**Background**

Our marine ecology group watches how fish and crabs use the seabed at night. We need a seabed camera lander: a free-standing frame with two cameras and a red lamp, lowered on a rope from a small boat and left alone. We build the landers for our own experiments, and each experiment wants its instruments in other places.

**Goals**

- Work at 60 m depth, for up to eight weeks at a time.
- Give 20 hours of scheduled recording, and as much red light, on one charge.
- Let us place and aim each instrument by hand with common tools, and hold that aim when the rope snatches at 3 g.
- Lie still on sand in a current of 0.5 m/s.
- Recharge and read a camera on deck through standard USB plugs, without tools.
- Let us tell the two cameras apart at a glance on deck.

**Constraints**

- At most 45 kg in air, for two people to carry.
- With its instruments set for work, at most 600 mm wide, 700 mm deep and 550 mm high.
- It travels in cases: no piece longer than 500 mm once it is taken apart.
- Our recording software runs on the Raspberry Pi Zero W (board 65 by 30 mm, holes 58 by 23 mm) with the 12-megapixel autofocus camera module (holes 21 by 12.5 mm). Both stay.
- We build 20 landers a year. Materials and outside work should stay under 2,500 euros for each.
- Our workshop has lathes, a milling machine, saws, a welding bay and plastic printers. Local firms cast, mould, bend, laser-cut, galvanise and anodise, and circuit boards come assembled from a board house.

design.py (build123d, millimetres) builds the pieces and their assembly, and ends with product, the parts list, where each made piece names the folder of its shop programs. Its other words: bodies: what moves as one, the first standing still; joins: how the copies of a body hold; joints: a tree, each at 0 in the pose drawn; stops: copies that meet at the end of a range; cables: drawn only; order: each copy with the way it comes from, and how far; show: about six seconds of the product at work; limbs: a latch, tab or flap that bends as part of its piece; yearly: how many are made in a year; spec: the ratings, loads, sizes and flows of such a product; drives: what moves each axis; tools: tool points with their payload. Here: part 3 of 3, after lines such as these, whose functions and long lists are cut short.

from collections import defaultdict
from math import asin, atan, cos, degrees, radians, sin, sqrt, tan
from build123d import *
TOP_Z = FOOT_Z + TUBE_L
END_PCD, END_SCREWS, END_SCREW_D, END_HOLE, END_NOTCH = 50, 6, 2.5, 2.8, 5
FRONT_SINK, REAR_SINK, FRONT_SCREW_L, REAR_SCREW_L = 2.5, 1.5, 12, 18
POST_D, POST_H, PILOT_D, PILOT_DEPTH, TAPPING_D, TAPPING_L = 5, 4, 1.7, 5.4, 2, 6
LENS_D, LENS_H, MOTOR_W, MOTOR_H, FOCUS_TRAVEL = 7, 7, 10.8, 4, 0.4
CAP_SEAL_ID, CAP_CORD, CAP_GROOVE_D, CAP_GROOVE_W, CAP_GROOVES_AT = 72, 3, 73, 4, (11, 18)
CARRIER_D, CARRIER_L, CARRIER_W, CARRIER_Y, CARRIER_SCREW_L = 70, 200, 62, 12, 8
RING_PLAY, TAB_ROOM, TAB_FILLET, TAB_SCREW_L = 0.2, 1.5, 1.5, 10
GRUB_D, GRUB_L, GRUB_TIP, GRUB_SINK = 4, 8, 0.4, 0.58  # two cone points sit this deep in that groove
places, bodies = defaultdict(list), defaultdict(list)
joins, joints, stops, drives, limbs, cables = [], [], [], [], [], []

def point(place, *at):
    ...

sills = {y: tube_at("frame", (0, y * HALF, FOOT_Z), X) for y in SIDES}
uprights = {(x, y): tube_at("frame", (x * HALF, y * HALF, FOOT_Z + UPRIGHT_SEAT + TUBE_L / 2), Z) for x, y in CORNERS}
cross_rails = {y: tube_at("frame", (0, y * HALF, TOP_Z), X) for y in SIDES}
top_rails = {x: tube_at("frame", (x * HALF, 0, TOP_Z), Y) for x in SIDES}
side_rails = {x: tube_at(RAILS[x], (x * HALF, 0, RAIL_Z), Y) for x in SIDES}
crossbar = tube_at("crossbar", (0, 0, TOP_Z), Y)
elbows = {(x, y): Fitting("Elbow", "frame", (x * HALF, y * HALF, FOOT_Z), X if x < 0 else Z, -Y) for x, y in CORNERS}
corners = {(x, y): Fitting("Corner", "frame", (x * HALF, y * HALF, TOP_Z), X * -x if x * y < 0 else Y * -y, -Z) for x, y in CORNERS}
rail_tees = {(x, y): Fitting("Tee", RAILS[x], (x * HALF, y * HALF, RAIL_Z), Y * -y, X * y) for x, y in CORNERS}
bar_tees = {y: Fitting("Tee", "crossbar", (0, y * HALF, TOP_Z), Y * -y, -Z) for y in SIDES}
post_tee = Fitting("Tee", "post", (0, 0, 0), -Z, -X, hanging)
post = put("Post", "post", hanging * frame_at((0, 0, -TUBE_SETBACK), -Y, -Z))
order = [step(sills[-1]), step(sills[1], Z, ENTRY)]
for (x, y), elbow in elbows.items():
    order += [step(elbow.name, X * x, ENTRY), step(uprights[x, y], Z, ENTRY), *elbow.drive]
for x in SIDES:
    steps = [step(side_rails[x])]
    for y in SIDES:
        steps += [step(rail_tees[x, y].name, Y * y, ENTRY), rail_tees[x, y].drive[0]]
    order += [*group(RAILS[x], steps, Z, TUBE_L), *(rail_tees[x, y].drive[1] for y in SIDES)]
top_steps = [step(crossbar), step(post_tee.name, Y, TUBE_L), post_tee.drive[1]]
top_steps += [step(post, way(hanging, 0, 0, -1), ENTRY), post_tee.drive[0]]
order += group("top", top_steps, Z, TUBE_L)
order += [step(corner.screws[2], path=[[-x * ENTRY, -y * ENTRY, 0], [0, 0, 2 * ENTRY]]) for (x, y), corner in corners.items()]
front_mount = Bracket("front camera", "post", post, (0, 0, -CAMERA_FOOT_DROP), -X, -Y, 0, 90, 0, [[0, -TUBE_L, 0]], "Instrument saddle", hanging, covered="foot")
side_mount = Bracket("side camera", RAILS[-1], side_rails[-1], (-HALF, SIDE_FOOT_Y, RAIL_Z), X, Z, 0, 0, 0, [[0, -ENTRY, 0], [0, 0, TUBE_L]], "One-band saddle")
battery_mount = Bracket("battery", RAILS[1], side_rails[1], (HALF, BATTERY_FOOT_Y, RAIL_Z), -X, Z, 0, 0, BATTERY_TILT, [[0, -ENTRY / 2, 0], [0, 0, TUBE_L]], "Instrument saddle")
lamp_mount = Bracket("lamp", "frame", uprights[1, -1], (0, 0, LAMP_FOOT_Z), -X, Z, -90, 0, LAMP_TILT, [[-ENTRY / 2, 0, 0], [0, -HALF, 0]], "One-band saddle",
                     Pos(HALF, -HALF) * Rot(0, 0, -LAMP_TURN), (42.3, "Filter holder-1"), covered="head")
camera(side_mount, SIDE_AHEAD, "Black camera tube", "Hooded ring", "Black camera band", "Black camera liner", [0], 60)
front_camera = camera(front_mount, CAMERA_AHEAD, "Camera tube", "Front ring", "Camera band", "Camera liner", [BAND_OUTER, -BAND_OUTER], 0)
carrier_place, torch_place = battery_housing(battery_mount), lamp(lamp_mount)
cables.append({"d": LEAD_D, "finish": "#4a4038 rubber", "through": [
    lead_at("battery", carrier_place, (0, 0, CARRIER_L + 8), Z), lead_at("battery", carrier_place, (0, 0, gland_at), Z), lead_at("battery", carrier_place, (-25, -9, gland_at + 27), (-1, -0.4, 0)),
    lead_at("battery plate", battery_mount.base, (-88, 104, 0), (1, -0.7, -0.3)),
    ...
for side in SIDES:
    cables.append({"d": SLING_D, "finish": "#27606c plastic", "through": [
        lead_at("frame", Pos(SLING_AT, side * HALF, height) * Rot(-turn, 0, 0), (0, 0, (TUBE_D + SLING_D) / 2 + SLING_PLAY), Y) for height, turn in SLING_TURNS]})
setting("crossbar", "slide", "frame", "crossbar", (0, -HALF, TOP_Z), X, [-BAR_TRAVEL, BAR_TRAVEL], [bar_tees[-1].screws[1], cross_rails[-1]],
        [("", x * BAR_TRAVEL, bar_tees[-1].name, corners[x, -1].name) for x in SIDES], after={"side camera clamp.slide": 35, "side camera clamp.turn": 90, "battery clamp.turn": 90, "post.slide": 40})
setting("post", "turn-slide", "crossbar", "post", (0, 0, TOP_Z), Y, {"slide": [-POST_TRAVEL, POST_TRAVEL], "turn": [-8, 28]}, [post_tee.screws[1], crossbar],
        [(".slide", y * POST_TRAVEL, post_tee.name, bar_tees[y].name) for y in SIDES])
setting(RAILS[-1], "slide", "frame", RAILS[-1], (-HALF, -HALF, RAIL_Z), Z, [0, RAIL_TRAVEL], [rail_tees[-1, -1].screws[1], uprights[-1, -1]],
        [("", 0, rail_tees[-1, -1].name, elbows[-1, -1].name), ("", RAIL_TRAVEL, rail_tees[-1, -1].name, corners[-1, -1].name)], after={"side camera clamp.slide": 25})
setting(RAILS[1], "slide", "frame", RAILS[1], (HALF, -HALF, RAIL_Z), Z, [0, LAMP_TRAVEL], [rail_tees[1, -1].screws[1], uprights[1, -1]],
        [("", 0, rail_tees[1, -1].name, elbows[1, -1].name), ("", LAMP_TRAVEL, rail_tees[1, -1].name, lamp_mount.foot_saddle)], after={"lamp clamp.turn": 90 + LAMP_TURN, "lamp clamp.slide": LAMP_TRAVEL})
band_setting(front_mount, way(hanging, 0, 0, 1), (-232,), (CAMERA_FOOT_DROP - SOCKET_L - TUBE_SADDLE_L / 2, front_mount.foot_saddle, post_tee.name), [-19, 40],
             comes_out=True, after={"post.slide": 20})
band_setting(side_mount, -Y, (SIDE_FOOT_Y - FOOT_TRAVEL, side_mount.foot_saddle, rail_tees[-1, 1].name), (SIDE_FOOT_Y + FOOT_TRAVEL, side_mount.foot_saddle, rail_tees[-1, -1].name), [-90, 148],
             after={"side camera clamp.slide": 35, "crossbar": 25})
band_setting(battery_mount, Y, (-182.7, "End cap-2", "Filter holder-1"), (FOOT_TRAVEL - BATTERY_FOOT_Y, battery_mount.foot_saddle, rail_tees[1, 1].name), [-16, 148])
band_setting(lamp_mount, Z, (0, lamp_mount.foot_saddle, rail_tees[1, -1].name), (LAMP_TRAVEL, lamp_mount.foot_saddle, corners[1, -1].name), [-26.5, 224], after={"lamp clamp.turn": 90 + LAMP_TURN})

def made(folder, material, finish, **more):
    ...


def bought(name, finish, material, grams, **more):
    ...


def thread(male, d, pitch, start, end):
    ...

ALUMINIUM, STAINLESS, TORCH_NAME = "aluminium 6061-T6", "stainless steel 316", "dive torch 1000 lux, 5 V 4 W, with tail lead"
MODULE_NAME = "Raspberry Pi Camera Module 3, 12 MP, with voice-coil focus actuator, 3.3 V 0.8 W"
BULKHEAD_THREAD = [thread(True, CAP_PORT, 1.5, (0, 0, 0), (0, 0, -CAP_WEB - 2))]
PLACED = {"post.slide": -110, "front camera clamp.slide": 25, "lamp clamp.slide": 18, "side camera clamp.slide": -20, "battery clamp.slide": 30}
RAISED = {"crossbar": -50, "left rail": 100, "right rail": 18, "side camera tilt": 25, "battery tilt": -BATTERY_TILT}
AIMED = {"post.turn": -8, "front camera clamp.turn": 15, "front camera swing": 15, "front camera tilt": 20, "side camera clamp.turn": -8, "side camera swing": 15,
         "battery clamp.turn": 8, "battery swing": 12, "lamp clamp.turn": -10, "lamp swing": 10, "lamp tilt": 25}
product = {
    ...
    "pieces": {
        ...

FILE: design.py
        "Rear screw": {"bought": f"ISO4762 M{END_SCREW_D}x{REAR_SCREW_L}", "finish": "stainless steel", "material": STAINLESS},
        "Chassis": made("chassis", "PETG", "#d8d8d4 plastic"),
        "Port panel": made("port_panel", "PETG", "black plastic"),
        "Port board": made("port_board", "FR4", "green plastic"),
        "Power board": made("power_board", "FR4", "green plastic"),
        "Contact board": made("contact_board", "FR4", "green plastic"),

        "Pilot pin": made("pilot_pin", "brass C360", "brass"),
        "Computer": bought("Raspberry Pi Zero W computer, single core, 5 V 1.2 W, with 64 GB microSD card", "#1f7a3c plastic", "FR4", 9),
        "Camera module": bought(MODULE_NAME, "#20262a plastic", "FR4", 3.7),
        "Camera lens": bought(MODULE_NAME, "black plastic", "PC", 0.3),
        "Board screw": {"bought": f"TAPPING {TAPPING_D}x{TAPPING_L}", "finish": "stainless steel", "material": STAINLESS},
        "Camera pack": bought("lithium-ion battery pack 1S4P 18650, 3.7 V 12.8 Ah, with protection circuit and 100k B4100 thermistor", "#2a62b8 plastic", "PVC", 195),
        "Camera tie": bought("cable tie 2.5 x 160, nylon, 80 N", "black plastic", "PA6", 0.5, flexible=True),
        "Desiccant": bought("silica gel sachet 2 g, self-adhesive", "white plastic", "card", 2),
        "Clear tube": made("clear_tube", "acrylic", "clear"),
        "End cap": made("end_cap", ALUMINIUM, "#6b6a68 anodised"),
        "Cap seal": {"bought": f"ORING {CAP_SEAL_ID}x{CAP_CORD}", "finish": "#27606c rubber", "material": "rubber NBR"},
        "Locking cord": bought("locking cord, nylon line 2 mm, with moulded pull tab", "#27606c plastic", "PA6", 1.5, flexible=True),
        "Vent plug": bought("enclosure pressure relief valve M10 with hand vent, opens at 0.8 bar, with its O-rings", "#a8483a anodised", ALUMINIUM, 12, threads=BULKHEAD_THREAD),
        "Penetrator": bought("cable gland, subsea penetrator M10 for 5 mm cable, with its O-ring", "black anodised", ALUMINIUM, 11, threads=BULKHEAD_THREAD),
        "Carrier": made("carrier", "PETG", "#55585a plastic"),
        "Carrier screw": {"bought": f"ISO4762 M{END_SCREW_D}x{CARRIER_SCREW_L}", "finish": "stainless steel", "material": STAINLESS},
        "Lamp pack": bought("lithium-ion battery pack 1S8P 18650, 3.7 V 25.6 Ah, with protection circuit and 100k B4100 thermistor", "#3c4046 plastic", "PVC", 385),
        "Lamp pack tie": bought("cable tie 2.5 x 200, nylon, 80 N", "black plastic", "PA6", 0.6, flexible=True),
        "Torch": bought(TORCH_NAME, "black anodised", ALUMINIUM, 150),
        "Torch reflector": bought(TORCH_NAME, "chrome", ALUMINIUM, 10),
        "Torch glass": bought(TORCH_NAME, "clear", "glass", 3),
        "Filter holder": made("filter_holder", "acetal (POM)", "white plastic"),
        "Holder screw": bought(f"cone point socket set screw M{GRUB_D} x {GRUB_L}, ISO 4027, A4", "stainless steel", STAINLESS, 0.6, threads=[thread(True, GRUB_D, 0.7, (0, 0, 0), (0, 0, -GRUB_L))]),
        "Red filter": made("red_filter", "acrylic", "#d8200c translucent plastic"),
        "Filter ring": made("filter_ring", "acetal (POM)", "black plastic"),
        "Ring screw": {"bought": f"ISO4762 M{END_SCREW_D}x{TAB_SCREW_L}", "finish": "blackened steel", "material": STAINLESS},
        "Lead tie": bought("cable tie 2.5 x 200, nylon, 80 N", "#c8c8c4 plastic", "PA6", 0.6, flexible=True),
        "Plate tie": bought("cable tie 2.5 x 250, nylon, 80 N", "#4a4642 plastic", "PA6", 0.8, flexible=True),
        "Eye tie": bought("cable tie 2.5 x 100, nylon, 80 N", "#4a4642 plastic", "PA6", 0.3, flexible=True),
    },
    "bodies": bodies,
    "joins": joins,
    # holds_by names one pair for each setting; a rail and the crossbar have a set screw in each tee, a foot has two bands, and a plate four bolts
    "joints": joints,
    "stops": stops,
    "drives": drives,
    "limbs": limbs,
    "order": order,  # an open band is passed through its saddle before that is bolted on, and is listed where it is closed
    # Each camera: its protected pack, 3.7 V 12.8 Ah, feeds the power board through a 4 A fuse (Pico-Lock 3: plus, thermistor, minus); the board charges it at 3 A from the port board's
    # USB-C, 5 V (PH 6: two pins a pole, button, LED). Its scheduler switches a 5 V 1.5 A rail, which reaches the computer over the contact board's spring pins, two a pole; the I2C bus
    # passes a buffer there, which parts the computer from clock and scheduler while it is off. The computer feeds camera and focus coil with 3.3 V through the ribbon, and reaches the
    # micro-USB socket by two more pins and a five-core lead (SH 5), which is plugged in before the power board is screwed down. That socket gets 5 V 0.5 A through a reverse-blocking
    # switch, and only while the stick's adapter grounds its ID pin, so no current passes to or from a laptop.
    # Recording takes 1.2 + 0.8 W, so 47.4 Wh through a converter of 93% last 22 h. The scheduler measures the pack, shows its charge on the LED, and
    # shuts the computer down at 3.1 V; the clock has a back-up cell
    # Lamp: the protected 3.7 V 25.6 Ah pack feeds a power board of the same kind, which switches 5 V 0.8 A through a water-blocked two-core lead (PH 2) to the torch, for 22 h. It is charged at a
    # port board behind the front cap, whose micro-USB socket leads to the board's serial bridge (SH 5): plugged into a camera or a laptop, it takes time and schedule from there.
    # Two clocks part by 0.35 s a day at most, and the lamp comes on that much earlier and goes off that much later
    "cables": cables,
    "tools": [{"on": "Camera tube-1", "at": point(front_camera, 0, 0, 0), "payload_kg": 0}],
    "show": [
        {"move": PLACED, "seconds": 1},
        {"move": RAISED, "seconds": 1.2},
        {"move": AIMED, "seconds": 1.2},
        {"light": True, "move": {"front camera focus": FOCUS_TRAVEL, "side camera focus": FOCUS_TRAVEL}, "seconds": 1},
        *({"move": dict.fromkeys(pose, 0), "seconds": 0.7} for pose in (AIMED, RAISED, PLACED)),
    ],
    "spec": {"size": [522, None, 460], "ip": 68, "volts": 5, "run_hours": 20,
             "grams": 37000,  # an estimate: 29 to 34 kg of frame, and 3 to 5 kg of instruments
             "loads": [{"on": crossbar, "newtons": 1150, "way": [0, 0, 1], "at": [0, 0, TOP_Z]},  # the rope, with a snatch of 3 g
                       *({"in": hull, "bar": 6} for hull in ("Camera tube-1", "Clear tube-1"))]},  # 60 m of sea, which presses from outside
}
